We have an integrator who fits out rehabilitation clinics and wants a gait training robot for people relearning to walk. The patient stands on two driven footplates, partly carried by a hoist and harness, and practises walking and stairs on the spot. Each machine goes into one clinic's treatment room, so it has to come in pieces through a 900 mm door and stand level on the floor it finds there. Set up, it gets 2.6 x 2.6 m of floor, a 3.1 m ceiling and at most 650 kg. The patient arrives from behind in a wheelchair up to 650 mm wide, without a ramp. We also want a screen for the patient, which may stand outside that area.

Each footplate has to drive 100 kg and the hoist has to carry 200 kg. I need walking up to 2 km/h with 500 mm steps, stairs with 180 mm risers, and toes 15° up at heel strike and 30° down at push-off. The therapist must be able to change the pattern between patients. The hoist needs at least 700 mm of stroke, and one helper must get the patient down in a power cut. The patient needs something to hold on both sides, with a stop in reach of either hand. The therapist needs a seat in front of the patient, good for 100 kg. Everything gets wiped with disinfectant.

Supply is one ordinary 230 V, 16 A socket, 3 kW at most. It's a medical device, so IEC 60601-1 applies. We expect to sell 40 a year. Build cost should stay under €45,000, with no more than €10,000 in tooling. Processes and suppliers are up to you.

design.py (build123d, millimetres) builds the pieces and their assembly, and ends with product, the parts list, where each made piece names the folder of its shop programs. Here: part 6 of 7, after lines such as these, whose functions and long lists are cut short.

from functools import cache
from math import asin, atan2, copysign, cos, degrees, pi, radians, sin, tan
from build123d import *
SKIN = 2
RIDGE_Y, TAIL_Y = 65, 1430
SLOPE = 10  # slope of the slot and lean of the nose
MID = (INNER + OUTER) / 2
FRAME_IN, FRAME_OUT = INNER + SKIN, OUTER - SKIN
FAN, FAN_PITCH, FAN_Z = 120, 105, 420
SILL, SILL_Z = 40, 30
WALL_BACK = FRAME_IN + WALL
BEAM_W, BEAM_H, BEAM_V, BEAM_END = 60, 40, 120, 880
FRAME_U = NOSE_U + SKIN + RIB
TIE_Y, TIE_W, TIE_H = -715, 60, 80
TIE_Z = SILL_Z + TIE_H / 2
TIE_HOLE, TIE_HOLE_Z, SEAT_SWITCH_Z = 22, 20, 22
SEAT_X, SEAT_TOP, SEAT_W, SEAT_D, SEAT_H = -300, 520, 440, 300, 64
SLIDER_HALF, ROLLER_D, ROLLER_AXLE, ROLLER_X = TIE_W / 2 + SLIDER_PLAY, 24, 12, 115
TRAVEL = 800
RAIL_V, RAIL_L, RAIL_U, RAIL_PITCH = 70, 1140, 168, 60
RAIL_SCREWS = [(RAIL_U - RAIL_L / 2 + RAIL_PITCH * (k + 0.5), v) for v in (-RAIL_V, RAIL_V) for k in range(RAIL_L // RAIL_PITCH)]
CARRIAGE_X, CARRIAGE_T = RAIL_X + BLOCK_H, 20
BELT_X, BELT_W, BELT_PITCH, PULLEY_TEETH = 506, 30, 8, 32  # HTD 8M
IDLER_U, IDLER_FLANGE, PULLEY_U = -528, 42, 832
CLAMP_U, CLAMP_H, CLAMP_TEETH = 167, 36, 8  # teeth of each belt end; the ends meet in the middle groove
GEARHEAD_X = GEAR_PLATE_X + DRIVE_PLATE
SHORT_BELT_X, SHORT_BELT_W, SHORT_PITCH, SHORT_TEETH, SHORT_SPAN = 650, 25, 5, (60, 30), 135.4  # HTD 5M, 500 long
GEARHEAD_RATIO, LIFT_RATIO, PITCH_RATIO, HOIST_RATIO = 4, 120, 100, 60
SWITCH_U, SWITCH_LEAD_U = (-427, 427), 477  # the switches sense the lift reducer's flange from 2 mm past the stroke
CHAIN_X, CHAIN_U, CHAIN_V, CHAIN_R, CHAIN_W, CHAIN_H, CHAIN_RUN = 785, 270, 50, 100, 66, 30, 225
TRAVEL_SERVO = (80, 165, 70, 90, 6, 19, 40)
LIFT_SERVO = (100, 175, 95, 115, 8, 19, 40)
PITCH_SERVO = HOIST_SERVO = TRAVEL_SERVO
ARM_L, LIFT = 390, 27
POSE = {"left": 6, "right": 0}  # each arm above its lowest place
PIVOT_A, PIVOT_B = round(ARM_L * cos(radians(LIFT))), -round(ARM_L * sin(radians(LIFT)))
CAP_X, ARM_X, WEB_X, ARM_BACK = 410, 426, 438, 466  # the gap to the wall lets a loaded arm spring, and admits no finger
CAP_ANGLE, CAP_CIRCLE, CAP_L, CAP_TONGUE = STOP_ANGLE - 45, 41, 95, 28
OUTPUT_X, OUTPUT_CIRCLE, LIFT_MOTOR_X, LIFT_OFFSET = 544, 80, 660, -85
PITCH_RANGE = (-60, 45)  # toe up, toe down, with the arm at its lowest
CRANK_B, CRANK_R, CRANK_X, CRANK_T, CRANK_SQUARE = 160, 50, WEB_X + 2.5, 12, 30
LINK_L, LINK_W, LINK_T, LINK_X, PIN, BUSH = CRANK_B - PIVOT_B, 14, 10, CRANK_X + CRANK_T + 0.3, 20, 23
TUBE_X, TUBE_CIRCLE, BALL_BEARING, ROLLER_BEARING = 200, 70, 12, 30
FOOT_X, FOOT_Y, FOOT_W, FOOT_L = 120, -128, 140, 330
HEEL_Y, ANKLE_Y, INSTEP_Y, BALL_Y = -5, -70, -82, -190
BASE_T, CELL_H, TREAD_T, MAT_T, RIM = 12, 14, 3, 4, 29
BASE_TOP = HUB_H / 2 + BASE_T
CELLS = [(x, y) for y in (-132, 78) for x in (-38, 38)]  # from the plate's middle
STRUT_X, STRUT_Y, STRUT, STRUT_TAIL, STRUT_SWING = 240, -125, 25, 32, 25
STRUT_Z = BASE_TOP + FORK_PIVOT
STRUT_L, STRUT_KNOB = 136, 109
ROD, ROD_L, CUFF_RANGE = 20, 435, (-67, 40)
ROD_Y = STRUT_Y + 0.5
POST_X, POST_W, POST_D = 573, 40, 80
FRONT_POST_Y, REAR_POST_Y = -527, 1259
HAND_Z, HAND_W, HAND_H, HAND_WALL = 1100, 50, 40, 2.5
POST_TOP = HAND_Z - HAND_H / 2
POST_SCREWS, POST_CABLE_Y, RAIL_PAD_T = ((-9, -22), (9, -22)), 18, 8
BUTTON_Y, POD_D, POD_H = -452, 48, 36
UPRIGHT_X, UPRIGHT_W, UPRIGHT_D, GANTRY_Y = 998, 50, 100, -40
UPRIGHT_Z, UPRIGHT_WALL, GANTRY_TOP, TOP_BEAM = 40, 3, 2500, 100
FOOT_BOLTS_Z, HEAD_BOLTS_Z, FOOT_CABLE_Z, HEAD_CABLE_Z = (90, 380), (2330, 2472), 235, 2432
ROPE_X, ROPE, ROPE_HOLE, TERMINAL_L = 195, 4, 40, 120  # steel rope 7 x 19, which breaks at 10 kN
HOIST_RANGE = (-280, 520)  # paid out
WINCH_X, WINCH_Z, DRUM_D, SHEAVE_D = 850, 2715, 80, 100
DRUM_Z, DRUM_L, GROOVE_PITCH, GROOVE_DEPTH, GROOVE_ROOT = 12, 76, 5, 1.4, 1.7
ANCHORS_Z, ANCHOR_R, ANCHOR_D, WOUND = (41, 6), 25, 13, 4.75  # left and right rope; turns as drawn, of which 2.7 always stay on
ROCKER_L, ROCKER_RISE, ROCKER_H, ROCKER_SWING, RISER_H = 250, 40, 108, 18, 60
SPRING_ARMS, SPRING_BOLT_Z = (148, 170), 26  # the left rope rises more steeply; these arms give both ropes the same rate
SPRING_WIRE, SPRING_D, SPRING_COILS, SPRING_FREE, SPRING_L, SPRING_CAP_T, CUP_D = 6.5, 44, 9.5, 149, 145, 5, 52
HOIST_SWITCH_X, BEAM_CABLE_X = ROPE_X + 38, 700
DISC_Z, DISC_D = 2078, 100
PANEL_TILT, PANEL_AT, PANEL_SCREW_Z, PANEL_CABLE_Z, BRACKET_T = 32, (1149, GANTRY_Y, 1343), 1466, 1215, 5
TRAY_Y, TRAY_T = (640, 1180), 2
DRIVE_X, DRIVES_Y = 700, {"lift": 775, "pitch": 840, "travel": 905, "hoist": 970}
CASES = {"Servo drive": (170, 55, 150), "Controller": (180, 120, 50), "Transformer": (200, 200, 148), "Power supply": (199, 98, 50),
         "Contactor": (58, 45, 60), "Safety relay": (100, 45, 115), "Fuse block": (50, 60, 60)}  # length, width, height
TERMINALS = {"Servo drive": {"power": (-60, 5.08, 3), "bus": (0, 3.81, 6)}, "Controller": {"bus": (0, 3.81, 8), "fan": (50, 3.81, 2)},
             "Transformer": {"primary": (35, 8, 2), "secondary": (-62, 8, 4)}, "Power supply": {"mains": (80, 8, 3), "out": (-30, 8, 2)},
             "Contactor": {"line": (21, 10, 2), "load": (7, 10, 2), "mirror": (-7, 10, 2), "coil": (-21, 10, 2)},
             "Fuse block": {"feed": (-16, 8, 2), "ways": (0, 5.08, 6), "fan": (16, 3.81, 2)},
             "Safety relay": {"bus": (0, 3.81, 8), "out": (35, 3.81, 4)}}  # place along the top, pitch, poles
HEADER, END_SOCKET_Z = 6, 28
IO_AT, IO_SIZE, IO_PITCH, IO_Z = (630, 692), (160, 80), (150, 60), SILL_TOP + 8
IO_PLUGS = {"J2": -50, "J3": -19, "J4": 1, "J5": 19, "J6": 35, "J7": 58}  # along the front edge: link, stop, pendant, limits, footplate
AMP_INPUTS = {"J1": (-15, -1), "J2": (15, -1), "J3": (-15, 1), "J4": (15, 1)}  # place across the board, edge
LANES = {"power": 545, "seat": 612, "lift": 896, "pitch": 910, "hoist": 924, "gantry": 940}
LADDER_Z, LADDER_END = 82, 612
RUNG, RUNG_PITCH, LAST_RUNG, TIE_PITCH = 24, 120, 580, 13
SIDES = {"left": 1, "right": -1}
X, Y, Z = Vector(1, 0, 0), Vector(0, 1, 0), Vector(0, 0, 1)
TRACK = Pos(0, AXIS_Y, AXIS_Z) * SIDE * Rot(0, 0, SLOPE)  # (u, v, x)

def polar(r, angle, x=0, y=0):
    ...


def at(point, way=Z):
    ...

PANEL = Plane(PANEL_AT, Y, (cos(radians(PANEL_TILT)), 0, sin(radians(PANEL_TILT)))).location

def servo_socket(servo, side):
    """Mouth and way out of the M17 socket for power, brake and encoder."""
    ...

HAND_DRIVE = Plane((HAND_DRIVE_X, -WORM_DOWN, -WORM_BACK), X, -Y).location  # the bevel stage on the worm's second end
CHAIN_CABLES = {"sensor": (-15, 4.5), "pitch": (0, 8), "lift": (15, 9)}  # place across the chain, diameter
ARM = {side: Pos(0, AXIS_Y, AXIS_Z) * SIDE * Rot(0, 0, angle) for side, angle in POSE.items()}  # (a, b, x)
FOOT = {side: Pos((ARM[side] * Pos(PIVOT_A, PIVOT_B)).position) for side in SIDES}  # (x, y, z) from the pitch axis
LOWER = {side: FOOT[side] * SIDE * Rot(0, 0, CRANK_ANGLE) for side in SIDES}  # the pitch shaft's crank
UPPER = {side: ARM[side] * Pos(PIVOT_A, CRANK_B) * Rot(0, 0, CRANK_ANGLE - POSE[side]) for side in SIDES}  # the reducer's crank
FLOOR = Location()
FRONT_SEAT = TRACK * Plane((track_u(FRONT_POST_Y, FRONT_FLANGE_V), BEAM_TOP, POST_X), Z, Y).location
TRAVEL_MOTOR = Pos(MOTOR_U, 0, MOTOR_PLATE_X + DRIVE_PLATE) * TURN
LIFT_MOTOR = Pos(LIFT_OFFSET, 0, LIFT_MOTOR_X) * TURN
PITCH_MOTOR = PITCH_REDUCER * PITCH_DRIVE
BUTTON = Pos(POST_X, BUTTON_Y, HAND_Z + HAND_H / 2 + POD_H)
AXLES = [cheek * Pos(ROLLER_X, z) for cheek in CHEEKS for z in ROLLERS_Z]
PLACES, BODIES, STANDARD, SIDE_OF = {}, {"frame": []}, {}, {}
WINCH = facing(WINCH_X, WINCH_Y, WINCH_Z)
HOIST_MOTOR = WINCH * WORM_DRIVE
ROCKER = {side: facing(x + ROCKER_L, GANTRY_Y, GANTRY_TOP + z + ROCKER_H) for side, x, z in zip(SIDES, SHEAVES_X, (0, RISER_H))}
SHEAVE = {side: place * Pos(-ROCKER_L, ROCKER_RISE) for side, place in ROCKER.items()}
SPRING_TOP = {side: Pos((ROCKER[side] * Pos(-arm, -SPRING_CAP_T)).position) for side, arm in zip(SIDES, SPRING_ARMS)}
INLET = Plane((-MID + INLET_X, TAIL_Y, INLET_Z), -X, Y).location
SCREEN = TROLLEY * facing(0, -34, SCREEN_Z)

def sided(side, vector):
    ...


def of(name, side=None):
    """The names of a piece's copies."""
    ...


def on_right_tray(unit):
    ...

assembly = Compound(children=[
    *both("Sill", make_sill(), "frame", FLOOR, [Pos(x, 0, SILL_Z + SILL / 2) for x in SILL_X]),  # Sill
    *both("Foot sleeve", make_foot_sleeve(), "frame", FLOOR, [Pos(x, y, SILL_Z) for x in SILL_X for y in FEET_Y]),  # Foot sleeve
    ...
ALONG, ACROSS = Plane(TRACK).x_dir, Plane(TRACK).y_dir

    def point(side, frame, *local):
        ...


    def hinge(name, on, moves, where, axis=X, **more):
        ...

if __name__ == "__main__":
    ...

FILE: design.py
    def side_joints(side):
        carriage, arm, plate, strut = (f"{side} {body}" for body in ("carriage", "arm", "plate", "strut"))
        raised = {"seat": -SEAT_X, f"{side} lift": LIFT - POSE[side]}
        return [
            {"name": f"{side} travel", "type": "slide", "on": "frame", "moves": carriage, "at": point(side, TRACK, CLAMP_U, RAIL_V, CARRIAGE_X), "axis": ALONG,
             "range": [-TRAVEL / 2, TRAVEL / 2], "after": {**raised, f"{side} pitch": POSE[side] - LIFT}},
            hinge(f"{side} lift", carriage, arm, point(side, TRACK, 0, 0, OUTPUT_X + 10), range=[-POSE[side], 2 * LIFT - POSE[side]]),
            hinge(f"{side} pitch", arm, f"{side} crank", point(side, UPPER, 0, 0, WEB_X - 10), range=[a + POSE[side] for a in PITCH_RANGE], after=raised),
            hinge(f"{side} link pin", f"{side} crank", f"{side} link", point(side, UPPER, CRANK_R, 0, LINK_X + LINK_T / 2)),
            hinge(f"{side} plate pivot", arm, plate, point(side, LOWER, 0, 0, (TUBE_X + ARM_X) / 2)),
            hinge(f"{side} strut swing", plate, strut, point(side, FOOT, STRUT_X, ANKLE_Y, STRUT_Z), range=[-STRUT_SWING, STRUT_SWING],
                  holds_by=[of("Friction washer", side)[0], *of("Strut foot", side)]),
            {"name": f"{side} cuff height", "type": "slide", "on": strut, "moves": f"{side} cuff", "at": point(side, FOOT, STRUT_X, ROD_Y, STRUT_Z + STRUT_KNOB), "axis": Z,
             "range": CUFF_RANGE, "holds_by": of("Strut knob", side) + of("Strut rod", side)},
            {"name": f"{side} stop button", "type": "slide", "on": "frame", "moves": f"{side} stop button", "at": point(side, BUTTON, 0, 0, 12), "axis": -Z, "range": [0, 4],
             "holds_by": of("Emergency stop body", side) + of("Emergency stop button", side)},
            hinge(f"{side} idler", "frame", f"{side} idler", point(side, TRACK, IDLER_U, 0, BELT_X)),
            hinge(f"{side} drive pulley", "frame", f"{side} drive pulley", point(side, TRACK, PULLEY_U, 0, GEARHEAD_X)),
            hinge(f"{side} input pulley", "frame", f"{side} input pulley", point(side, TRACK, PULLEY_U, 0, GEARHEAD_X + 80)),
            hinge(f"{side} travel rotor", "frame", f"{side} travel rotor", point(side, TRACK * TRAVEL_MOTOR, 0, 0, 0)),
            hinge(f"{side} lift rotor", carriage, f"{side} lift rotor", point(side, TRACK * LIFT_MOTOR, 0, 0, 0)),
            hinge(f"{side} pitch rotor", arm, f"{side} pitch rotor", point(side, ARM[side] * PITCH_MOTOR, 0, 0, 0), Plane(ARM[side]).x_dir),
            hinge(f"{side} rocker", "frame", f"{side} rocker", ROCKER[side].position, -Y, range=[0, ROCKER_SWING]),
            hinge(f"{side} spring cap", f"{side} rocker", f"{side} spring cap", SPRING_TOP[side].position + Z * (SPRING_CAP_T + SPRING_BOLT_Z), -Y),
            hinge(f"{side} sheave", f"{side} rocker", f"{side} sheave", SHEAVE[side].position, -Y),
        ]

    ROPE_FEED = pi * DRUM_D / 360  # mm a degree
    FALLS = {side: place.position - X * SHEAVE_D / 2 for side, place in SHEAVE.items()}
    # Buffers, the stop lug and the crank chambers end travel, lift and pitch just past these ranges.
    # Within them the controller keeps the footplates off the floor and the floor tie.
    # It starts the foot drives only while the seat switch sees the slider's cheek: the seat is then within 130 of the middle, between the arms' covers.
    joints = [
        {"name": "seat", "type": "slide", "on": "frame", "moves": "seat", "at": [SEAT_X, TIE_Y, TIE_Z], "axis": X, "range": [0, -2 * SEAT_X], "holds_by": ["Seat knob-1", "Floor tie-1"]},
        *side_joints("left"), *side_joints("right"),
        hinge("winch", "frame", "drum", WINCH.position, -Y, range=[mm / ROPE_FEED for mm in HOIST_RANGE]),
        *[{"name": f"{side} rope", "type": "cord", "on": f"{side} rocker", "moves": f"{side} hanger", "at": FALLS[side], "axis": -Z, "range": HOIST_RANGE} for side in SIDES],
        hinge("hoist rotor", "frame", "hoist rotor", HOIST_MOTOR.position),
        hinge("hand drive", "frame", "hand drive", (WINCH * HAND_DRIVE * Pos(0, 0, 35)).position, Z),
        *[hinge(f"seat roller {k + 1}", "seat", f"seat roller {k + 1}", (place * Pos(0, 0, -SLIDER_HALF)).position, Y) for k, place in enumerate(AXLES)],
    ]

    def couple(side, follows, drive, follower, driver, **more):
        return {"follows": f"{side} {follows}", "drive": f"{side} {drive}", "between": of(follower, side) + of(driver, side), **more}

    couples = [
        *[c for side in SIDES for c in (
            couple(side, "drive pulley", "travel", "Drive pulley", "Clamp comb", belt=of("Long belt", side)[0], ratio=-360 / (PULLEY_TEETH * BELT_PITCH)),
            couple(side, "idler", "drive pulley", "Idler", "Drive pulley", belt=of("Long belt", side)[0]),
            couple(side, "input pulley", "drive pulley", "Gearhead input", "Gearhead output", ratio=GEARHEAD_RATIO, unit=True),
            couple(side, "travel rotor", "input pulley", "Motor pulley", "Input pulley", belt=of("Short belt", side)[0], ratio=SHORT_TEETH[0] / SHORT_TEETH[1]),
            couple(side, "lift rotor", "lift", "Lift reducer input", "Lift reducer output", ratio=LIFT_RATIO, unit=True),
            couple(side, "pitch rotor", "pitch", "Pitch reducer input", "Pitch reducer output", ratio=PITCH_RATIO, unit=True))],
        *[{"follows": f"{side} rope", "drive": "winch", "ratio": ROPE_FEED, "drum": "Drum-1"} for side in SIDES],
        {"follows": "hoist rotor", "drive": "winch", "ratio": HOIST_RATIO, "between": ["Worm gearbox input-1", "Worm gearbox output-1"], "unit": True},
        {"follows": "hand drive", "drive": "hoist rotor", "ratio": 1, "between": ["Hand drive shaft-1", "Worm gearbox input-1"], "unit": True},
    ]

    # Without power the brakes and the worm hold every axis, and the safety catch holds the drum if the worm wheel strips.
    # To lower the patient without power, a helper presses a stop button, opens the foot straps and cuffs, and puts the lowering crank into the hand drive from the floor.
    # It turns the worm against the motor's brake, which never lets go: 4 N m, 27 N at the grip, 4.2 mm a turn over the whole stroke.
    # In training the winch follows the trunk at up to 209 mm/s (20 mm each way at 70 steps a minute ask 147) and the rockers' springs take up what is left.
    def drive(joint, motor, side, rated, peak, speed):
        return {"joint": joint, "by": of(f"{motor} motor stator", side) + of(f"{motor} motor rotor", side), "rated": rated, "peak": peak, "speed": speed, "brake": True}

    def fit(side, names, way=Z, travel=60, pick=slice(None), **more):
        """One step for the copies of these pieces, or for a group. Ways are those of the left side."""
        copies = [copy for name in names.split(", ") for copy in ([f"@{side} {name[1:]}" if side else name] if name[0] == "@" else of(name, side)[pick])]
        if isinstance(way, list):
            return [{"put": copies, "path": [sided(side or "left", move) for move in way], **more}]
        return [{"put": copies, **({} if more.get("in_place") else {"from": sided(side or "left", way), "travel": travel}), **more}]

    def fasten(side, names, travel=None, pick=slice(None)):
        """Steps that bring each copy in along its own axis."""
        steps = []
        for name in names.split(", "):
            ways, size = {}, STANDARD.get(name, {}).get("bought", "")
            for copy in of(name, side)[pick]:
                ways.setdefault(tuple(round(k, 6) + 0 for k in Plane(PLACES[copy]).z_dir), []).append(copy)
            steps += [{"put": copies, "from": way, "travel": travel or (int(size.split("x")[1]) + 12 if "x" in size else 20)} for way, copies in ways.items()]
        return steps

    def group(side, name, *steps):
        return [{"group": f"{side} {name}" if side else name, "steps": sum(steps, [])}]

    FIRST, SECOND = slice(0, 1), slice(1, 2)

    def side_frame(s):
        return group(s, "frame",
                     fit(s, "Cross member"), fit(s, "Sill", -X, pick=FIRST), fit(s, "Sill", X, pick=SECOND), fit(s, "Foot sleeve"), fit(s, "Sill sleeve", -X),
                     fit(s, "Gantry bulkhead"), fit(s, "Track bulkhead"),
                     fit(s, "Inner cable ladder, Outer cable ladder", [Z * 30, Y * 2200]), fit(s, "Rear bulkhead"), fit(s, "Post seat", pick=SECOND),
                     fit(s, "Chain trough", [Z * 40, ALONG * 620, Z * 500]), fit(s, "Stanchion", X), fit(s, "Gantry pad", X),
                     fit(s, "Track beam", -X, 100), fit(s, "Track wall", -X), fit(s, "Buffer plate, Drive spacer", X, 100),
                     fit(s, "Nose bulkhead", -ALONG), fit(s, "Post seat", ACROSS, pick=FIRST),
                     fasten(s, "Foot lock nut"), fit(s, "Levelling foot", -Z, 90))

    def travel_axis(s):
        rails, blocks, screws = (of(name, s) for name in ("Guide rail", "Guide block", "Rail screw"))
        covered = [screw for screw, (u, v) in zip(screws, RAIL_SCREWS) if 0 < u < 300]
        from_above = [X * 150, -ALONG * 300, Z * 500]
        return sum([
            fit(s, "Brush strip", -X), group(s, "inner panel", fit(s, "Inner panel"), fit(s, "Panel stud", -X)), fit(s, "@inner panel", -X), fasten(s, "Panel nut", 520),
            [{"put": [rails[k], *blocks[2 * k:2 * k + 2]], "path": [sided(s, X * out), ALONG * run]} for k, (out, run) in enumerate(((150, 1900), (230, -1320)))],
            [{"put": [screw], "from": sided(s, X), "travel": 100} for screw in screws if screw not in covered],
            [{"put": covered, "from": sided(s, X), "travel": 32, "aside": {block: ALONG * -320 for block in blocks}}],
            fasten(s, "Limit switch, Limit switch screw, Frame tie mount, Lead bushing, Stanchion bushing"), fit(s, "Idler stud", X), fasten(s, "Idler screw"),
            group(s, "idler", fit(s, "Idler"), fit(s, "Idler bearing inner ring, Idler bearing outer ring", -X, pick=FIRST),
                  fit(s, "Idler bearing inner ring, Idler bearing outer ring", X, pick=SECOND)),
            fit(s, "@idler", X), fit(s, "Idler circlip", X), fit(s, "Nip guard", X), fasten(s, "Nip guard screw", 60),
            group(s, "travel motor", fit(s, "Motor plate"), fit(s, "Travel motor stator, Travel motor rotor", X), fasten(s, "Travel motor screw", 180), fit(s, "Motor pulley", -X)),
            group(s, "travel drive", fit(s, "Gear plate"), fit(s, "Gearhead case, Gearhead output, Gearhead input", X), fasten(s, "Gearhead screw"),
                  fit(s, "Drive pulley", -X), fit(s, "Input pulley", X), fit(s, "Drive pillar", X), fasten(s, "Pillar screw"), fit(s, "@travel motor", X),
                  fit(s, "Short belt", in_place="wound"), fasten(s, "Motor plate screw")),
            fit(s, "@travel drive", X, 100), fasten(s, "Gear plate washer, Gear plate screw"), fit(s, "Long belt", in_place="wound"),
            group(s, "carriage", fit(s, "Carriage"), fit(s, "Clamp back, Clamp comb", -X), fasten(s, "Clamp screw, Buffer striker, Striker screw")),
            fit(s, "@carriage", from_above),
            fit(s, "Block screw", from_above), fasten(s, "Jack nut, Jack screw, Rear buffer, Front buffer"), fit(s, "Chain shelf", X),
            fit(s, "Shelf screw", from_above),
            group(s, "lift reducer", fit(s, "Lift reducer case, Lift reducer output, Lift reducer input"), fit(s, "Lift shaft", -X), fasten(s, "Lift shaft screw")),
            fit(s, "@lift reducer", X, 560), fasten(s, "Lift reducer screw"), fit(s, "Lift motor stator, Lift motor rotor", X, 400), fasten(s, "Lift motor screw", 200),
            fit(s, "Fixed chain end", [ACROSS * 45, ALONG * 100, Z * 550]), fit(s, "Fixed end screw", [ACROSS * 45, ALONG * 100, Z * 550]),
            fit(s, "Moving chain end", ACROSS), fasten(s, "Moving end screw"),
            fit(s, "Energy chain", ALONG, 18),
            group(s, "nose panel", fit(s, "Nose panel"), fit(s, "Nose stud", -ALONG)), fit(s, "@nose panel", -ALONG), fasten(s, "Nose nut"),
        ], [])

    def arm_and_plate(s):
        return sum([
            group(s, "pitch drive", fit(s, "Pitch reducer case, Pitch reducer output, Pitch reducer input"),
                  fit(s, "Pitch motor stator, Pitch motor rotor", -Plane(ARM[s]).x_dir), fasten(s, "Pitch motor screw", 180), fit(s, "Upper crank", X), fasten(s, "Upper crank washer, Upper crank screw")),
            group(s, "cross tube", fit(s, "Cross tube"), fit(s, "Pitch bearing outer ring, Pitch bearing inner ring", -X), fit(s, "Bearing spacer", X, 230),
                  fit(s, "Crank bearing outer ring, Crank bearing inner ring", X)),
            group(s, "pitch shaft", fit(s, "Pitch shaft"), fit(s, "Lower crank", X), fasten(s, "Lower crank washer, Lower crank screw")),
            group(s, "link", fit(s, "Pitch link"), fit(s, "Link bush", X)),
            group(s, "arm", fit(s, "Arm"), fit(s, "@pitch drive", -X), fasten(s, "Pitch reducer screw", 80), fit(s, "@cross tube", -X), fasten(s, "Cross tube screw"),
                  fit(s, "@pitch shaft", X, 370), fit(s, "@link", X), fit(s, "Upper crank circlip, Lower crank circlip", X),
                  fit(s, "Link cover", X), fasten(s, "Link cover screw, Cover pillar, Arm tie mount, Arm mount screw"), fit(s, "Shaft spacer", -X, 100), fit(s, "Hub key", Plane(LOWER[s]).x_dir),
                  fit(s, "Plate hub", -X, 100), fasten(s, "Hub washer, Hub end screw")),
            fit(s, "@arm", -X, 40), fit(s, "Root cap", -X), fasten(s, "Root cap screw, Arm clamp screw"),
            group(s, "base plate", fit(s, "Base plate"), fasten(s, "Load cell, Load cell screw, Amplifier spacer, Amplifier board, Amplifier screw, Plate tie mount, Plate mount screw"),
                  fasten(s, "Strut fork, Fork screw"), fit(s, "Tread skirt")),
            fit(s, "@base plate"), fasten(s, "Base plate screw"), fit(s, "Arm cover", -X, 100), fasten(s, "Arm cover screw"),
            group(s, "tread", fit(s, "Tread"), fasten(s, "Rim nut"), fit(s, "Tread mat", -Y, 340), fit(s, "Heel stop", Y, 120), fit(s, "Toe strap, Toe strap ring, Instep strap, Instep strap ring"),
                  fasten(s, "Heel stop screw, Strap screw")),
            group(s, "strut", fit(s, "Strut tube"), fasten(s, "Knob boss"), fit(s, "Strut foot", Y)),
            fit(s, "@strut"), fit(s, "Friction washer"), fasten(s, "Strut bolt"), fasten(s, "Disc spring stack, Strut nut"),
            fit(s, "@tread"), fasten(s, "Tread screw"),
            group(s, "cuff shell", fit(s, "Cuff shell"), fasten(s, "Cuff nut"), fit(s, "Cuff pad", Y), fit(s, "Calf strap", Y), fit(s, "Cuff saddle", -Y), fasten(s, "Cuff screw, Calf strap screw")),
            group(s, "cuff", fit(s, "Strut rod"), fit(s, "Knee head", -X), fasten(s, "Knee head screw"), fit(s, "Cuff bar", -X), fit(s, "Clamping lever", X),
                  fit(s, "@cuff shell", -X, 100), fasten(s, "Saddle knob, Bar end washer, Bar end screw")),
            fit(s, "@cuff", Z, 220), fasten(s, "Strut knob, Rod stop screw"),
        ], [])

    def rocker(s):
        return group(s, "rocker",
                     fit(s, "Rocker hub"), fit(s, "Sheave cheek", -Y, pick=FIRST), fit(s, "Sheave cheek", Y, pick=SECOND), fit(s, "Rope guard", Y), fasten(s, "Rocker bush"),
                     [{"put": of("Sheave", s) + of("Sheave bearing", s), "from": (2 * X + Z).normalized(), "travel": 150}], fit(s, "Load pin", Y),
                     fasten(s, "Load pin circlip"), fit(s, "Load pin keeper", Y), fit(s, "Spring cap", -Z), fasten(s, "Pin keeper screw, Spring bolt, Spring nut"))

    def electrics(s):
        modules = fit(None, "Controller") if s == "left" else fit(None, "Transformer, Power supply, Contactor, Safety relay")
        return sum([
            group(s, "tray", fit(s, "Tray"), fit(s, "Board standoff, Earth stud", -Z), fit(s, "Servo drive, Fuse block, Tray tie mount"), modules,
                  [{"put": [screw], "from": Z, "travel": 10} for screw in of("Unit screw", s)], fasten(s, "Transformer bolt, Transformer nut, IO board, Board screw")),
            fit(s, "@tray", [Z * 25, X * 520]), fasten(s, "Tray screw"),
        ], [])

    def handrail(s):
        return sum([
            group(s, "front post", fit(s, "Front post"), fit(s, "Post flange", -Z, pick=FIRST), fit(s, "Post plug", pick=FIRST)),
            group(s, "rear post", fit(s, "Rear post"), fit(s, "Post flange", -Z, pick=SECOND), fit(s, "Post plug", pick=SECOND)),
            fit(s, "@front post"), fit(s, "@rear post"), fasten(s, "Post screw"),
            group(s, "front cover", fit(s, "Front cover"), fasten(s, "Lip nut", pick=slice(3, 6))), fit(s, "@front cover", Z, 800),
            group(s, "middle cover", fit(s, "Middle cover"), fasten(s, "Lip nut", pick=FIRST), fasten(s, "Lip nut", pick=slice(6, 8)), fit(s, "Cover rib", -Z)),
            fit(s, "@middle cover", Z, 100),
            group(s, "rear cover", fit(s, "Rear cover"), fasten(s, "Lip nut", pick=slice(1, 3)), fasten(s, "Lip nut", pick=slice(8, None))),
            fit(s, "@rear cover", Z, 500), fasten(s, "Inner panel screw"),
            fit(s, "Front collar, Rear collar", Z, 680),
            group(s, "grab bar", fit(s, "Grab bar"), fit(s, "Grab bar plug", -Y)),
            group(s, "handrail", fit(s, "Handrail"), fit(s, "Rail pad", -Y, 80, FIRST), fit(s, "Rail plug", -Y), fit(s, "Rail joint", Y), fit(s, "Rear handrail", Y),
                  fit(s, "Rail pad", Y, 220, SECOND), fit(s, "@grab bar", -X), fit(s, "Rail end plate", -Y), fasten(s, "End plate screw, Handrail cap")),
            fit(s, "@handrail"), fasten(s, "Handrail screw", 60), fasten(s, "Screw cap"),
            group(s, "stop button", fit(s, "Button pod"), fit(s, "Emergency stop body, Emergency stop button"), fit(s, "Emergency stop nut", -Z)),
            fit(s, "@stop button"), fasten(s, "Pod screw", 60),
        ], [])

    def rear_end(s):
        inlet = [*fit(None, "Panel earth stud", Y), *fit(None, "Mains inlet, Reset button", Y, 90), *fasten(None, "Inlet screw, Inlet nut"),
                 *fit(None, "Reset button nut", -Y)] if s == "right" else []
        return sum([
            group(s, "rear panel", fit(s, "Rear panel"), fit(s, "Fan", -Y), fasten(s, "Fan screw, Fan nut"), inlet), fit(s, "@rear panel", Y, 90), fasten(s, "Rear panel screw"),
        ], [])

    def outer_side(s):
        return sum([
            group(s, "outer panel", fit(s, "Front outer panel"), fit(s, "Band strip", -X)),
            fit(s, "@outer panel", [X * 6, -Y * 70, X * 80]), fit(s, "Rear outer panel", [X * 6, Y * 70, X * 80]), fasten(s, "Outer panel screw"),
        ], [])

    order = sum([
        group(None, "floor tie", fit(None, "Floor tie"), *[fit(s, "Tie plug", X) for s in SIDES]),
        side_frame("left"), side_frame("right"), fit("left", "@frame"), fit(None, "@floor tie", -X), fit("right", "@frame", X),
        fasten(None, "Upper tie screw, Lower tie screw"), fasten(None, "Tie liner", 30), fit(None, "Seat switch", Y),
        *[travel_axis(s) for s in SIDES], *[electrics(s) for s in SIDES], *[arm_and_plate(s) for s in SIDES],
        *[group(s, "upright", fit(s, "Upright"), fit(s, "Upright sleeve", X), fasten(s, "Upright bushing")) for s in SIDES],
        fit("left", "@upright", X), fasten("left", "Lower clamp bar, Lower gantry bolt"),
        group(None, "winch", fit(None, "Worm gearbox case, Worm gearbox output, Worm gearbox input, Hand drive shaft"), fit(None, "Hoist motor stator, Hoist motor rotor", -X),
              fasten(None, "Hoist motor screw", 180), fit(None, "Safety catch case, Safety catch rotor", Y), fasten(None, "Safety catch screw")),
        *[rocker(s) for s in SIDES],
        group(None, "top beam", fit(None, "Top beam"), fasten(None, "Beam end plate"), fit(None, "Winch plate", Y), fit(None, "Rocker riser"),
              fit(None, "Spring cup"), fit(None, "Rocker lug"), fit(None, "Rope guide", Z, 180),
              fit(None, "@winch", Y, 100), fasten(None, "Worm gearbox screw"), fit(None, "Drum key", X), fit(None, "Drum", -Y, 90), fasten(None, "Drum washer, Drum screw"),
              fasten(None, "Rope keeper, Rope keeper screw"), fit(None, "Spring guide"), fit(None, "Relief spring", Z, 70), *[fit(s, "@rocker", Z, 150) for s in SIDES],
              fit(None, "Rocker pin", -Y, 80), fit(None, "Hoist limit switch", -Z), fasten(None, "Hoist switch nut", 40),
              fasten(None, "Rocker circlip, Rocker pin keeper, Rocker keeper screw, Hood pillar, Beam bushing, Beam tie mount, Beam mount screw")),
        fit(None, "@top beam", -X), fasten("left", "Upper clamp bar, Upper gantry bolt"),
        fit("right", "@upright", X), fasten("right", "Lower clamp bar, Lower gantry bolt, Upper clamp bar, Upper gantry bolt"), fasten(None, "Panel grommet"),
        group(None, "touch panel", fit(None, "Touch panel, Touch panel glass"), fit(None, "Panel bracket", -Plane(PANEL).z_dir), fasten(None, "Touch panel screw")),
        fit(None, "@touch panel", X), fasten(None, "Panel bracket screw"),
        *[group(s, "hanger", fit(s, "Hanger clevis"), fit(s, "Hanger", -Z), fasten(s, "Hanger bolt, Hanger nut", pick=slice(2)), fasten(s, "Striker disc, Rope terminal", 40))
          + fit(s, "@hanger", -Z) for s in SIDES],
        fit(None, "Vest, Strap loop, Harness buckle", -Z), *[fasten(s, "Hanger bolt, Hanger nut", pick=slice(2, 4)) for s in SIDES],
        group(None, "hood", fit(None, "Winch hood"), fit(None, "Hood side", -Y, pick=FIRST), fit(None, "Hood side", Y, pick=SECOND)),
        fit(None, "@hood", Z, 240), fasten(None, "Hood screw, Upright cap"),
        *[handrail(s) for s in SIDES], fit(None, "Pendant socket", -Z),

        group(None, "pendant", fit(None, "Pendant, Pendant cord"), fit(None, "Pendant magnet", -X)), fit(None, "@pendant", X, 100),
        *[rear_end(s) for s in SIDES], fasten(None, "Frame earth washer, Frame earth screw"), *[fit(s, "Earth nut", [Z * 230, X * 520]) for s in SIDES],
        fasten(None, "Earth nut", pick=slice(-1, None)), *[outer_side(s) for s in SIDES],
        fasten(None, "Crank clip, Crank clip screw"), fit(None, "Lowering crank", Y),
        group(None, "seat slider", fit(None, "Seat slider"), fit(None, "Slider cheek", -Y, pick=FIRST), fit(None, "Slider cheek", Y, pick=SECOND), fit(None, "Seat socket")),
        fit(None, "@seat slider", Z, 120),
        *[group(None, f"roller {k + 1}", fit(None, "Slider spacer", pick=slice(k, k + 1)), fit(None, "Slider roller", Y, 70, slice(k, k + 1)))
          + fit(None, f"@roller {k + 1}", way, 40) for k, way in enumerate((X, X, -X, -X))],
        fasten(None, "Slider bolt, Seat knob, Seat stop screw"), fit(None, "Seat column", Z, 90),
        group(None, "seat", fit(None, "Seat pad"), fit(None, "Seat plate", -Z), fasten(None, "Seat screw")), fit(None, "@seat"),
        fit(None, "Screen trolley, Trolley castor"), fit(None, "Screen, Screen glass", Plane(SCREEN).z_dir), fasten(None, "Screen screw"),
        fit(None, "Hand controller", Plane(SCREEN).z_dir, 100), fit(None, "Headset", Plane(SCREEN).z_dir, 100),
    ], [])

    def stride(side, travel, height, toe_down):
        """Joint values that hold a footplate so high above its lowest place, wherever the carriage stands on the sloping track."""
        lift = degrees(asin((PIVOT_B + height - travel * sin(radians(SLOPE))) / ARM_L)) + LIFT - POSE[side]
        return {f"{side} travel": travel, f"{side} lift": round(lift, 1), f"{side} pitch": round(toe_down - lift, 1)}

    GAIT = ((-275, 60, -15), (0, 55, 0), (275, 130, 25), (0, 175, 8))  # heel strike, mid-stance, toe-off, mid-swing
    show = [{"move": {"seat": -SEAT_X, "winch": 400 / ROPE_FEED}, "seconds": 0.8},
            {"move": {"winch": -60 / ROPE_FEED, **{f"{side} rocker": ROCKER_SWING / 2 for side in SIDES}}, "seconds": 0.8},
            *[{"move": {**stride("left", *GAIT[k % 4]), **stride("right", *GAIT[(k + 2) % 4])}, "seconds": 0.5} for k in range(3, 10)],
            {"move": {**stride("left", -120, 300, 0), **stride("right", 120, 55, 0)}, "seconds": 0.7}]

    ropes = [{"d": ROPE, "finish": "blackened steel", "through": way}
             for (side, s), anchor in zip(SIDES.items(), ANCHORS_Z) for fall in [[f"{side} rocker", FALLS[side], -Z]]
             for way in ([fall, [f"{side} hanger", [s * ROPE_X, GANTRY_Y, DISC_Z + 8 + TERMINAL_L], -Z]],
                         [["frame", (WINCH * Pos(0, DRUM_D / 2, DRUM_Z + anchor + WOUND * GROOVE_PITCH)).position, -X],
                          [f"{side} rocker", SHEAVE[side].position + Z * SHEAVE_D / 2, -X], fall])]

    # Wiring
    # 230 V mains, 12.5 A: inlet with switch, 16 A breaker and filter -> isolating transformer. Its earth wires go to a stud of their own on the tray and on the inlet's panel.
    # An earth wire leads from each tray to a screw of its own on a bare patch of the side frame. Tie, gantry, posts, handrails, covers and hood are bolted on over masked, bare faces.
    # 230 V isolated, 12.5 A: transformer -> 24 V supply, and -> contactor -> the seven drives in a chain of twin-entry plugs, through the floor tie to the left housing.
    # Stairs at the rated load take about 1 kW on average; the legs carry in turn, and the controller holds all drives together to 11.5 A.
    # A footplate that sinks under load feeds back into its drives, whose braking resistors take it up.
    # 24 V, 6.7 A of 10 A: supply -> right fuse block -> 6.3 A: IO boards, link and left fuse block. In each block 4 A: the drives' logic and brakes, 0.5 mm2 in twin ferrules;
    # 2 A: safety relay, or controller with its fan, touch panel, load pins and hoist switch; 1 A: right fan. The other sensors hang on each board's 0.5 A fuse.
    # Each motor has one cable from its drive for windings, brake and encoder. Lift and pitch cables run in the energy chain, the pitch cable on through the hollow lift axis.
    # Load cells -> amplifier -> IO board. Limit switches, seat switch and pendant -> IO board. Load pins, hoist switch and touch panel -> controller.
    # CAN, 500 kbit/s, is one line of twisted pair: left drives -> controller -> left board -> right board -> right drives, with 120 ohm in the two last drives. The touch panel has a port of its own.
    # Two stop channels run from the safety relay through both stop buttons and the controller's watchdog, which opens on a limit switch, the seat switch or a pull at a foot.
    # The relay takes the drives' torque off and drops the contactor. Only the reset button, in series with the contactor's mirror contact, arms it again.
    IN_CHAIN, SPAN, HOP = round(2 * (CHAIN_RUN + 20) + pi * CHAIN_R), 3 * RUNG_PITCH + 4, 100  # free lengths: in the chain, on a ladder, from drive to drive
    ON_ARM = [IN_CHAIN, 634, 250, 230, 102, 125, 210, 170]
    CUTS = {"travel motor": [490], "lift motor": [235, SPAN, 415, IN_CHAIN, 235], "pitch motor": [310, SPAN, 460, IN_CHAIN, 650, 160], "hoist motor": [460, SPAN, 3145, 315],
            "left footplate": [64, SPAN, 395, *ON_ARM], "right footplate": [64, SPAN, 520, *ON_ARM], "load cell": [95],
            "switches": [885, 185, 75, 165, 355, 225, 270, SPAN, SPAN, SPAN, 190, 190, 945, 190], "left rear limit": [605, 270, 290, 64], "right rear limit": [605, 270, 250, 64],
            "left drive bus": [130, 305, 135, 235, 125, 135, *[HOP] * 3], "right drive bus": [130, 305, 135, 220, 135, 270, HOP, HOP],
            "left fan": [470], "right fan": [680], "seat switch": [845, *[SPAN] * 3, 170], "frame earth": [320],
            "gantry signals": [580, SPAN, 1350, 225, 1540, 625, 515, 280, 395, 345], "link": [63, *[SPAN] * 3, 1710, *[SPAN] * 3, 63], "mains": [50, 270, 230, 220],
            "drive power": [185, 180, 245, *[HOP] * 5, 200, 245, 240, 355, *[SPAN] * 3, 1530, *[SPAN] * 3, 355], "contactor coil": [105, 85, 115, 600]}

    def end(copy, by, place, **more):
        """A plug or terminal on a copy; the place's z is the way out, and its x the row of pins."""
        plane = Plane(PLACES[copy] * place)
        return {"on": copy, "by": by, "at": plane.origin, "out": plane.z_dir, "row": plane.x_dir, **more}

    def terminal(copy, socket, **more):
        unit = copy.rpartition("-")[0]
        x, pitch, poles = TERMINALS[unit][socket]
        place = Plane((x, 0, CASES[unit][2] + HEADER), Y, Z).location
        return end(copy, f"pluggable {pitch} {poles}", place, **more) if pitch < 6 else end(copy, "ferrule", place, pitch=pitch)

    def io_plug(side, ref):
        return {"board": of("IO board", side)[0], "ref": ref, "fitted_in_place": True, "keyed": "coding keys"}

    def earth(copy, out, face=TRAY_T):
        return {"on": copy, "by": "ring M5", "at": (PLACES[copy] * Pos(0, 0, face)).position, "out": out, "row": Plane(PLACES[copy]).z_dir}

    def tied(mount, d):
        plane = Plane(PLACES[mount] * Pos(0, 0, 5 + d / 2))
        return {"tie": mount, "at": plane.origin, "along": plane.x_dir}

    def rungs(side, ladder, x, d, *numbers):
        """Ties on a ladder's rungs, counted from its rear end."""
        return [{"tie": of(f"{ladder} cable ladder", side)[0], "at": sided(side, (x, LAST_RUNG - k * RUNG_PITCH, LADDER_Z + d / 2)), "along": Y} for k in numbers]

    def way(side, frame, *points):
        return [point(side, frame, *p) for p in points]

    def harness(name, after, ends, runs, cuts, **conductors):
        """Each run lists ends by name, holds and points; cuts gives the free lengths between them in turn."""
        holds, cuts, laid = [], iter(cuts), []
        for run in runs:
            run, via = run if isinstance(run, dict) else {"via": run}, []
            for k, item in enumerate(run["via"]):
                if isinstance(item, dict) and item not in holds:
                    holds.append(item)
                via.append(f"h{holds.index(item) + 1}" if isinstance(item, dict) else item)
                if not isinstance(item, Vector) and k < len(run["via"]) - 1:
                    via.append(next(cuts))
            laid.append({**run, "via": via})
        return {"name": name.capitalize(), "after": after, "ends": ends, "holds": {f"h{k + 1}": hold for k, hold in enumerate(holds)}, "runs": laid, **conductors}

    COLOURS = ("brown", "blue", "black", "white", "grey", "pink", "green", "yellow", "red", "violet")
    BUS, STOP_CHAIN = ("+24V", "GND", "STO1", "STO2", "CANH", "CANL"), ("STOP_A", "BACK_A", "STOP_B", "BACK_B")

    def bus_wire(net, start, finish, size=0.25, amps=0.05):
        pin = (*BUS, *STOP_CHAIN).index(net)
        return [net, start, f"{finish}.{pin + 1}", f"{size} mm2 {COLOURS[pin]}", amps]

    def feed(start, first, finish, size, amps):
        return [bus_wire(net, f"{start}.{first + k}", finish, size, amps) for k, net in enumerate(BUS[:2])]

    def can(start, finish):
        first = 3 if finish == "unit" else 5
        return {"kind": "2x0.25 screened cable, twisted pair", "d": 4, "from": start, "to": finish,
                "cores": [[net, str(5 + k), str(first + k), COLOURS[4 + k], 0.05] for k, net in enumerate(BUS[4:])]}

    def cable(kind, d, start, finish, nets, amps=0.05, first=1):
        cores = [[net, str(first + k), str(k + 1), COLOURS[k], amps if k < 2 else 0.02] for k, net in enumerate(nets.split())]
        return {"kind": kind, "d": d, "from": start, "to": finish, "cores": cores}

    def motor_harness(side, axis, servo, side_socket, after, d, amps, runs):
        ends = {"drive": end(of("Servo drive", side)[list(DRIVES_Y).index(axis)], "M17 8", at((CASES["Servo drive"][0] / 2 + HEADER, 0, END_SOCKET_Z), X)),
                "motor": end(of(f"{axis.capitalize()} motor stator")[side == "right"], "M17 8", at(*servo_socket(servo, side_socket)), fitted_in_place=axis != "travel")}
        cores = [("U", "brown", amps), ("V", "black", amps), ("W", "grey", amps), ("PE", "green-yellow", 0), ("BRAKE+", "red 0.25 mm2", 0.5),
                 ("BRAKE-", "blue 0.25 mm2", 0.5), ("ENCODER+", "white 0.14 mm2", 0.1), ("ENCODER-", "violet 0.14 mm2", 0.1)]
        hybrid = {"kind": f"4x{1 if d > 8 else 0.75} screened robot cable with brake and encoder pairs", "d": d, "from": "drive", "to": "motor",
                  "cores": [[net, str(k + 1), str(k + 1), colour, current] for k, (net, colour, current) in enumerate(cores)]}
        return harness(f"{side} {axis} motor", after, ends, runs, CUTS[f"{axis} motor"], cables=[hybrid])

    def through_chain(side, name, before, beyond):
        """Three runs: to the chain's fixed end, through the chain, and on from its moving end."""
        x = CHAIN_X + CHAIN_CABLES[name][0]
        fixed, moving = ({"by": of(f"{which} chain end", side)[0], "at": point(side, TRACK, CHAIN_U - 20, v, x), "along": ALONG}
                         for which, v in (("Fixed", CHAIN_V - 2 * CHAIN_R), ("Moving", CHAIN_V)))
        return [[*before, fixed], {"via": [fixed, moving], "chain": True}, [moving, *beyond]]

    def u_turn(side, name, lane):
        x, v = CHAIN_X + CHAIN_CABLES[name][0], CHAIN_V - 2 * CHAIN_R
        return way(side, TRACK, (CHAIN_U - 45, v - 10, lane), (CHAIN_U - 50 - min(abs(lane - x) / 2, 65), v, (lane + x) / 2))

    def through_axis(side, name, beside):
        """From the carriage through the hollow reducer and lift shaft to a tie on the root cap."""
        d, channel = CHAIN_CABLES[name][1], ARM[side] * Rot(0, 0, CAP_ANGLE)
        return [*way(side, TRACK, (90, 30, CHAIN_X + CHAIN_CABLES[name][0] - 10)),
                *way(side, channel, (0, 2 * beside, LIFT_MOTOR_X + 30), (0, 2 * beside, OUTPUT_X), (-4, 2 * beside, ARM_X + 32), (12, beside, ARM_X - 4)),
                {"tie": of("Root cap", side)[0], "at": point(side, channel, CAP_L - 12 - beside, beside, CAP_X + 2 + d / 2), "along": Plane(channel).x_dir}]

    def side_harnesses(side):
        s, mounts, arm_mounts = SIDES[side], of("Frame tie mount", side), of("Arm tie mount", side)
        foot_lane, sensor_d = IO_AT[0] + s * IO_PLUGS["J7"], CHAIN_CABLES["sensor"][1]
        amplifier, drives = of("Amplifier board", side)[0], of("Servo drive", side)
        on_tube = {"tie": of("Cross tube", side)[0], "at": point(side, ARM, *polar(23 + sensor_d / 2, 82, PIVOT_A, PIVOT_B), 355), "along": X}
        yield motor_harness(side, "travel", TRAVEL_SERVO, True, of("Tray screw", side)[0], 9, 5.5, [["drive", *way(side, FLOOR, (915, 895, 190), (850, 890, 420)), "motor"]])
        yield motor_harness(side, "lift", LIFT_SERVO, True, of("Tray screw", side)[0], 9, 7.5,
                            through_chain(side, "lift", ["drive", *rungs(side, "Outer", LANES["lift"], 9, 0, 3), *u_turn(side, "lift", LANES["lift"])], ["motor"]))
        yield motor_harness(side, "pitch", PITCH_SERVO, False, of("Root cap screw", side)[0], 8, 5.5,
                            through_chain(side, "pitch", ["drive", *rungs(side, "Outer", LANES["pitch"], 8, 0, 3), *u_turn(side, "pitch", LANES["pitch"])],
                                          [*through_axis(side, "pitch", 3), "motor"]))
        yield harness(f"{side} footplate", of("Base plate screw", side)[0], {"board": io_plug(side, "J7"), "amplifier": {"board": amplifier, "ref": "J5"}},
                      through_chain(side, "sensor", ["board", *rungs(side, "Inner", foot_lane, sensor_d, 0, 3), *u_turn(side, "sensor", foot_lane)],
                                    [*through_axis(side, "sensor", -4.5), *way(side, ARM, (0, 128, ARM_X - 8), (75, 114, ARM_X - 7)), tied(arm_mounts[0], sensor_d),
                                     *way(side, ARM, (260, 92, ARM_X - 6), (335, 72, ARM_X - 7)), *[tied(mount, sensor_d) for mount in arm_mounts[1:]], on_tube,
                                     tied(of("Plate tie mount", side)[0], sensor_d), *way(side, FOOT, (FOOT_X - 8, -20, BASE_TOP + 7)), "amplifier"]),
                      CUTS[f"{side} footplate"], cables=[cable("4x0.14 screened robot cable", sensor_d, "board", "amplifier", "VS GND LOAD GND", 0.03)])
        for k, (cell, (x, y)) in enumerate(zip(of("Load cell", side), CELLS)):
            ref = next(ref for ref, (across, edge) in AMP_INPUTS.items() if across * y > 0 and s * edge * x < 0)
            out = sided(side, (copysign(0.3, x), -copysign(1, y), 0)).normalized()
            lead = {"on": cell, "by": "lead", "at": PLACES[cell].position + Z * CELL_H / 2 + out * 16, "out": out}
            yield harness(f"{side} load cell {k + 1}", of("Amplifier screw", side)[0], {"cell": lead, "amplifier": {"board": amplifier, "ref": ref, "keyed": "the four are alike"}},
                          [["cell", "amplifier"]], CUTS["load cell"],
                          cables=[cable("4x0.08 screened cable", 3, "cell", "amplifier", "+5V SIG_P SIG_N GND", 0.005)])

        pendant = side == "left"
        trunk_d = 9 if pendant else 7.5
        under_post, junction, fan_out = tied(mounts[0], trunk_d), tied(mounts[1], trunk_d), rungs(side, "Inner", IO_AT[0], trunk_d, 1)[0]
        front, rear = ({"on": switch, "by": "lead", "at": point(side, TRACK, u + 16 * k, BEAM_V, WALL_BACK + BEAM_W + 7), "out": ALONG * k}
                       for switch, u, k in zip(of("Limit switch", side), SWITCH_U, (-1, 1)))

        def down_the_post(x):
            return [*way(side, FLOOR, (POST_X + x, FRONT_POST_Y + POST_CABLE_Y + 4, POST_TOP - 5), (POST_X + x, FRONT_POST_Y + 10, 450)), *way(side, FRONT_SEAT, (x, 0, 5)), under_post]

        yield harness(f"{side} switches", of("Screw cap", side)[0],
                      {"stop": end(of("Emergency stop body", side)[0], "solder", at((0, 0, -30), -Z), pitch=4), "front": front,
                       **{ref: io_plug(side, ref) for ref in ("J3", "J5", "J4")[:2 + pendant]},
                       **({"pendant": end("Pendant socket-1", "solder", Pos(0, 0, 6), pitch=2)} if pendant else {})},
                      [["stop", *way(side, FLOOR, (POST_X - 7, BUTTON_Y - 22, HAND_Z)), *down_the_post(-4),
                        *way(side, TRACK, (SWITCH_U[0], BEAM_V + 16, WALL_BACK + BEAM_W + 10)), junction], ["front", junction],
                       {"via": [junction, tied(mounts[2], trunk_d), *way(side, TRACK, (FRAME_U + 10, 120, 880)), tied(mounts[3], trunk_d), tied(mounts[4], trunk_d),
                                *rungs(side, "Inner", IO_AT[0], trunk_d, 10, 7, 4), fan_out], "cover": "sleeve"},
                       [fan_out, "J3"], [fan_out, "J5"],
                       *([["pendant", *way(side, FLOOR, (POST_X + 10, BUTTON_Y + 15, HAND_Z + 10), (POST_X + 10, BUTTON_Y - 25, HAND_Z + 5)), *down_the_post(4)], [fan_out, "J4"]] * pendant)],
                      CUTS["switches"],
                      cables=[cable("4x0.25 cable", 4.4, "stop", "J3", "STOP_A LINK_A STOP_B LINK_B", 0.02), cable("3x0.14 cable", 3.5, "front", "J5", "VS GND LIMIT1"),
                              *[cable("4x0.25 cable, twisted pairs", 4.4, "pendant", "J4", "VS GND CANH CANL")] * pendant])
        lane, in_beam = IO_AT[0] + s * IO_PLUGS["J6"], (BEAM_V - 12, WALL_BACK + BEAM_W / 2)
        yield harness(f"{side} rear limit", of("Lead bushing", side)[0], {"switch": rear, "board": {**io_plug(side, "J6"), "after": of("Tray screw", side)[0]}},
                      [["switch", PLACES[of("Lead bushing", side)[0]].position, *way(side, TRACK, (SWITCH_LEAD_U + 45, *in_beam), (BEAM_END + 10, *in_beam)),
                        *[tied(mount, 3.5) for mount in mounts[5:]], *way(side, FLOOR, (lane - 70, LAST_RUNG - 60, 115)), *rungs(side, "Inner", lane, 3.5, 0), "board"]],
                      CUTS[f"{side} rear limit"], cables=[cable("3x0.14 cable", 3.5, "switch", "board", "VS GND LIMIT2")])

        left, fuses = side == "left", of("Fuse block", side)[0]
        ends = {f"drive{k + 1}": terminal(copy, "bus", keyed="labels") for k, copy in enumerate(drives)}
        chain, (ahead, behind) = list(zip(ends, list(ends)[1:])), (tied(mount, 9) for mount in of("Tray tie mount", side))
        ends.update(board=io_plug(side, "J1"), unit=terminal("Controller-1" if left else "Safety relay-1", "bus"), feed=terminal(fuses, "feed"), ways=terminal(fuses, "ways"))
        wires = [*feed("ways", 3, "drive1", 0.5, round(0.7 * len(drives), 1)), *feed("ways", 5, "unit", 0.5, 1.4 if left else 0.3),
                 *[wire for k, (a, b) in enumerate(chain) for wire in feed(a, 1, b, 0.5, round(0.7 * (len(drives) - k - 1), 1))],
                 *[bus_wire(net, f"{a}.{3 + k}", b) for a, b in [("unit", "board"), ("board", "drive1"), *chain][left:] for k, net in enumerate(BUS[2:4])],
                 *[bus_wire(net, f"unit.{5 + k}", "board") for k, net in enumerate(STOP_CHAIN)]]
        if left:
            wires += feed("board", 1, "feed", 1, 4.2)
        else:
            ends["supply"] = terminal("Power supply-1", "out")
            wires += feed("supply", 1, "feed", 1, 6.7) + feed("ways", 1, "board", 1, 4.4)
        yield harness(f"{side} drive bus", "Upright cap-1", ends,
                      [["board", ahead], ["drive1", ahead], [ahead, behind], [behind, "unit"], [behind, "ways"], [behind if left else "supply", "feed"], *map(list, chain)],
                      CUTS[f"{side} drive bus"], wires=wires, cables=[can(a, b) for a, b in ([("board", "unit"), ("drive1", "unit")] if left else [("board", "drive1")]) + chain])

        fan = {"on": of("Fan", side)[0], "by": "lead", "at": sided(side, (MID, TAIL_Y - SKIN - 25, FAN_Z - 15)), "out": -Y}
        yield harness(f"{side} fan", of("Rear panel screw", side)[0], {"fan": fan, "unit": terminal("Controller-1" if side == "left" else fuses, "fan")},
                      [{"via": ["fan", "unit"], "cover": "sleeve"}], CUTS[f"{side} fan"],
                      wires=[["+24V", "fan.1", "unit.1", "AWG22 red", 0.17], ["GND", "fan.2", "unit.2", "AWG22 black", 0.17]])

    def through_tie(lanes, d, y):
        """From the right housing's rear to the left one's."""
        right, left = ([*rungs(side, "Inner", lanes[side], d, 0, 3, 6, 9), *way(side, FLOOR, (lanes[side] - 12, y + 14, TIE_Z + 18), (FRAME_IN, y, TIE_Z + 20),
                                                                                 *[(x, 3 * y - 2 * TIE_Y, SILL_Z + 3.5 + d / 2) for x in (280, 90)])]
                       for side in ("right", "left"))
        return right + left[::-1]

    def sleeved(*runs):
        return [{"via": run, "cover": "sleeve"} for run in runs]

    def mains(start, finish, amps, first=1, count=2):
        return [[net, f"{start}.{first + k}", f"{finish}.{k + 1}", f"2.5 mm2 {colour}", amps * (net != "PE")]
                for k, (net, colour) in enumerate((("L", "brown"), ("N", "blue"), ("PE", "green-yellow"))[:count])]

    def up_the_gantry(lane, d, y):
        """To the foot of the left upright, and from its head into the top beam."""
        x = UPRIGHT_X + UPRIGHT_W - 18
        return ([*rungs("left", "Outer", lane, d, 0, 3), *way("left", FLOOR, (lane - 55, y + 60, FOOT_CABLE_Z - 25), (FRAME_OUT - UPRIGHT_W, y, FOOT_CABLE_Z - 8),
                                                              (FRAME_OUT, y, FOOT_CABLE_Z - 8), (x, y, FOOT_CABLE_Z + 60))],
                [Vector(x, y, HEAD_CABLE_Z - 60), Vector(FRAME_OUT, y, HEAD_CABLE_Z)])

    signal_y, hoist_y = GANTRY_Y + 7, GANTRY_Y - 7
    signal_foot, signal_head = up_the_gantry(LANES["gantry"], 11, signal_y)
    panel_branch, switch_branch, inlet_branch = ({"at": Vector(p), "along": along} for p, along in (
        ((UPRIGHT_X + 16, signal_y, PANEL_CABLE_Z - 90), Z), ((BEAM_CABLE_X + 120, signal_y, GANTRY_TOP - TOP_BEAM + 10), X), (INLET.position - Y * 130, Y)))
    pin_branch, reset_branch = tied("Beam tie mount-2", 7.5), {"at": on_right_tray("Contactor").position + (40, 60, 150), "along": Y}
    powered = ("travel", "pitch", "lift")
    power_chain = [f"right {axis}" for axis in powered] + [f"left {axis}" for axis in DRIVES_Y]
    jumpers = [[a, b] for a, b in zip(power_chain, power_chain[1:]) if a != "right lift"]
    link = cable("10x0.25 cable, twisted pairs", 8.5, "right", "left", " ".join(BUS) + " LINK_A BACK_A LINK_B BACK_B", 4.3)
    for core in link["cores"][:2]:
        core[3] += " 1 mm2"
    harnesses = [
        *side_harnesses("left"), *side_harnesses("right"),
        motor_harness("left", "hoist", HOIST_SERVO, True, "Upper gantry bolt-1", 8, 5.5,
                      [["drive", *sum(up_the_gantry(LANES["hoist"], 8, hoist_y), []), Vector(BEAM_CABLE_X, hoist_y, GANTRY_TOP), tied("Beam tie mount-1", 8), "motor"]]),
        harness("seat switch", "Upright cap-1", {"switch": end("Seat switch-1", "lead", Pos(0, 0, 30)), "board": io_plug("right", "J8")},
                [["switch", *way("right", FLOOR, (60, TIE_Y - 16, TIE_Z + 15), (FRAME_IN, TIE_Y + 1, TIE_Z + TIE_HOLE_Z + 7), (LANES["seat"] - 12, TIE_Y + 20, TIE_Z + 32)),
                  *rungs("right", "Inner", LANES["seat"], 3.5, 9, 6, 3, 0), "board"]], CUTS["seat switch"], cables=[cable("3x0.14 cable", 3.5, "switch", "board", "VS GND SEAT")]),
        *[harness(f"{side} frame earth", of("Frame earth washer")[0],
                  {"tray": earth(of("Earth stud", side)[-1], -X * s), "frame": earth(of("Frame earth screw", side)[0], -Z, -0.8)},
                  [["tray", "frame"]], CUTS["frame earth"], wires=[["PE", "tray.1", "frame.1", "2.5 mm2 green-yellow"]]) for side, s in SIDES.items()],
        harness("gantry signals", "Panel bracket screw-1",
                {"controller": end("Controller-1", "pluggable 3.81 15", Plane((CASES["Controller"][0] / 2 + HEADER, 0, END_SOCKET_Z), Y, X).location, fitted_in_place=True),
                 "panel": end("Touch panel-1", "M12 4", at((0, -60, 2), -Z)), "switch": end("Hoist limit switch-1", "lead", Pos(0, 0, 50)),
                 **{side: end(pin, "M12 4", at((0, 0, -46), -Z), keyed="labels") for side, pin in zip(SIDES, of("Load pin"))}},
                [*sleeved(["controller", Vector(LANES["gantry"], 1000, LADDER_Z), *signal_foot, panel_branch]),
                 [panel_branch, PLACES["Panel grommet-1"].position, "panel"],
                 [panel_branch, *signal_head, switch_branch], [switch_branch, *[Vector(x, signal_y, GANTRY_TOP - z) for x, z in ((500, 90), (HOIST_SWITCH_X + 30, 50))], "switch"],
                 [switch_branch, Vector(BEAM_CABLE_X, signal_y, GANTRY_TOP), Vector(BEAM_CABLE_X - 70, 20, GANTRY_TOP + 45), pin_branch],
                 [pin_branch, "left"], [pin_branch, tied("Beam tie mount-3", 4.5), "right"]], CUTS["gantry signals"],
                cables=[cable("4x0.25 screened cable", 5, "controller", "panel", "+24V GND CANH CANL", 0.6), cable("3x0.14 cable", 3.5, "controller", "switch", "VS GND TOP", first=5),
                        *[cable("4x0.14 screened robot cable", 4.5, "controller", side, f"VS GND ROPE{k + 1} AGND", first=8 + 4 * k) for k, side in enumerate(SIDES)]]),
        harness("link", "Upright cap-1", {side: io_plug(side, "J2") for side in SIDES},
                [["right", *through_tie({side: IO_AT[0] + s * IO_PLUGS["J2"] for side, s in SIDES.items()}, 8.5, TIE_Y - 4.5), "left"]], CUTS["link"], cables=[link]),
        harness("mains", "Rear panel screw-7",
                {"inlet": end("Mains inlet-1", "spade 6.3", at((0, 0, -70), -Z), pitch=13), "transformer": terminal("Transformer-1", "primary"), "earth": earth("Earth stud-5", -X),
                 "panel": earth("Panel earth stud-1", -X)},
                [*sleeved(["inlet", inlet_branch, "transformer"]), [inlet_branch, "earth"], [inlet_branch, "panel"]], CUTS["mains"],
                wires=[*mains("inlet", "transformer", 12.5), *[["PE", "inlet.3", f"{to}.1", "2.5 mm2 green-yellow"] for to in ("earth", "panel")]]),
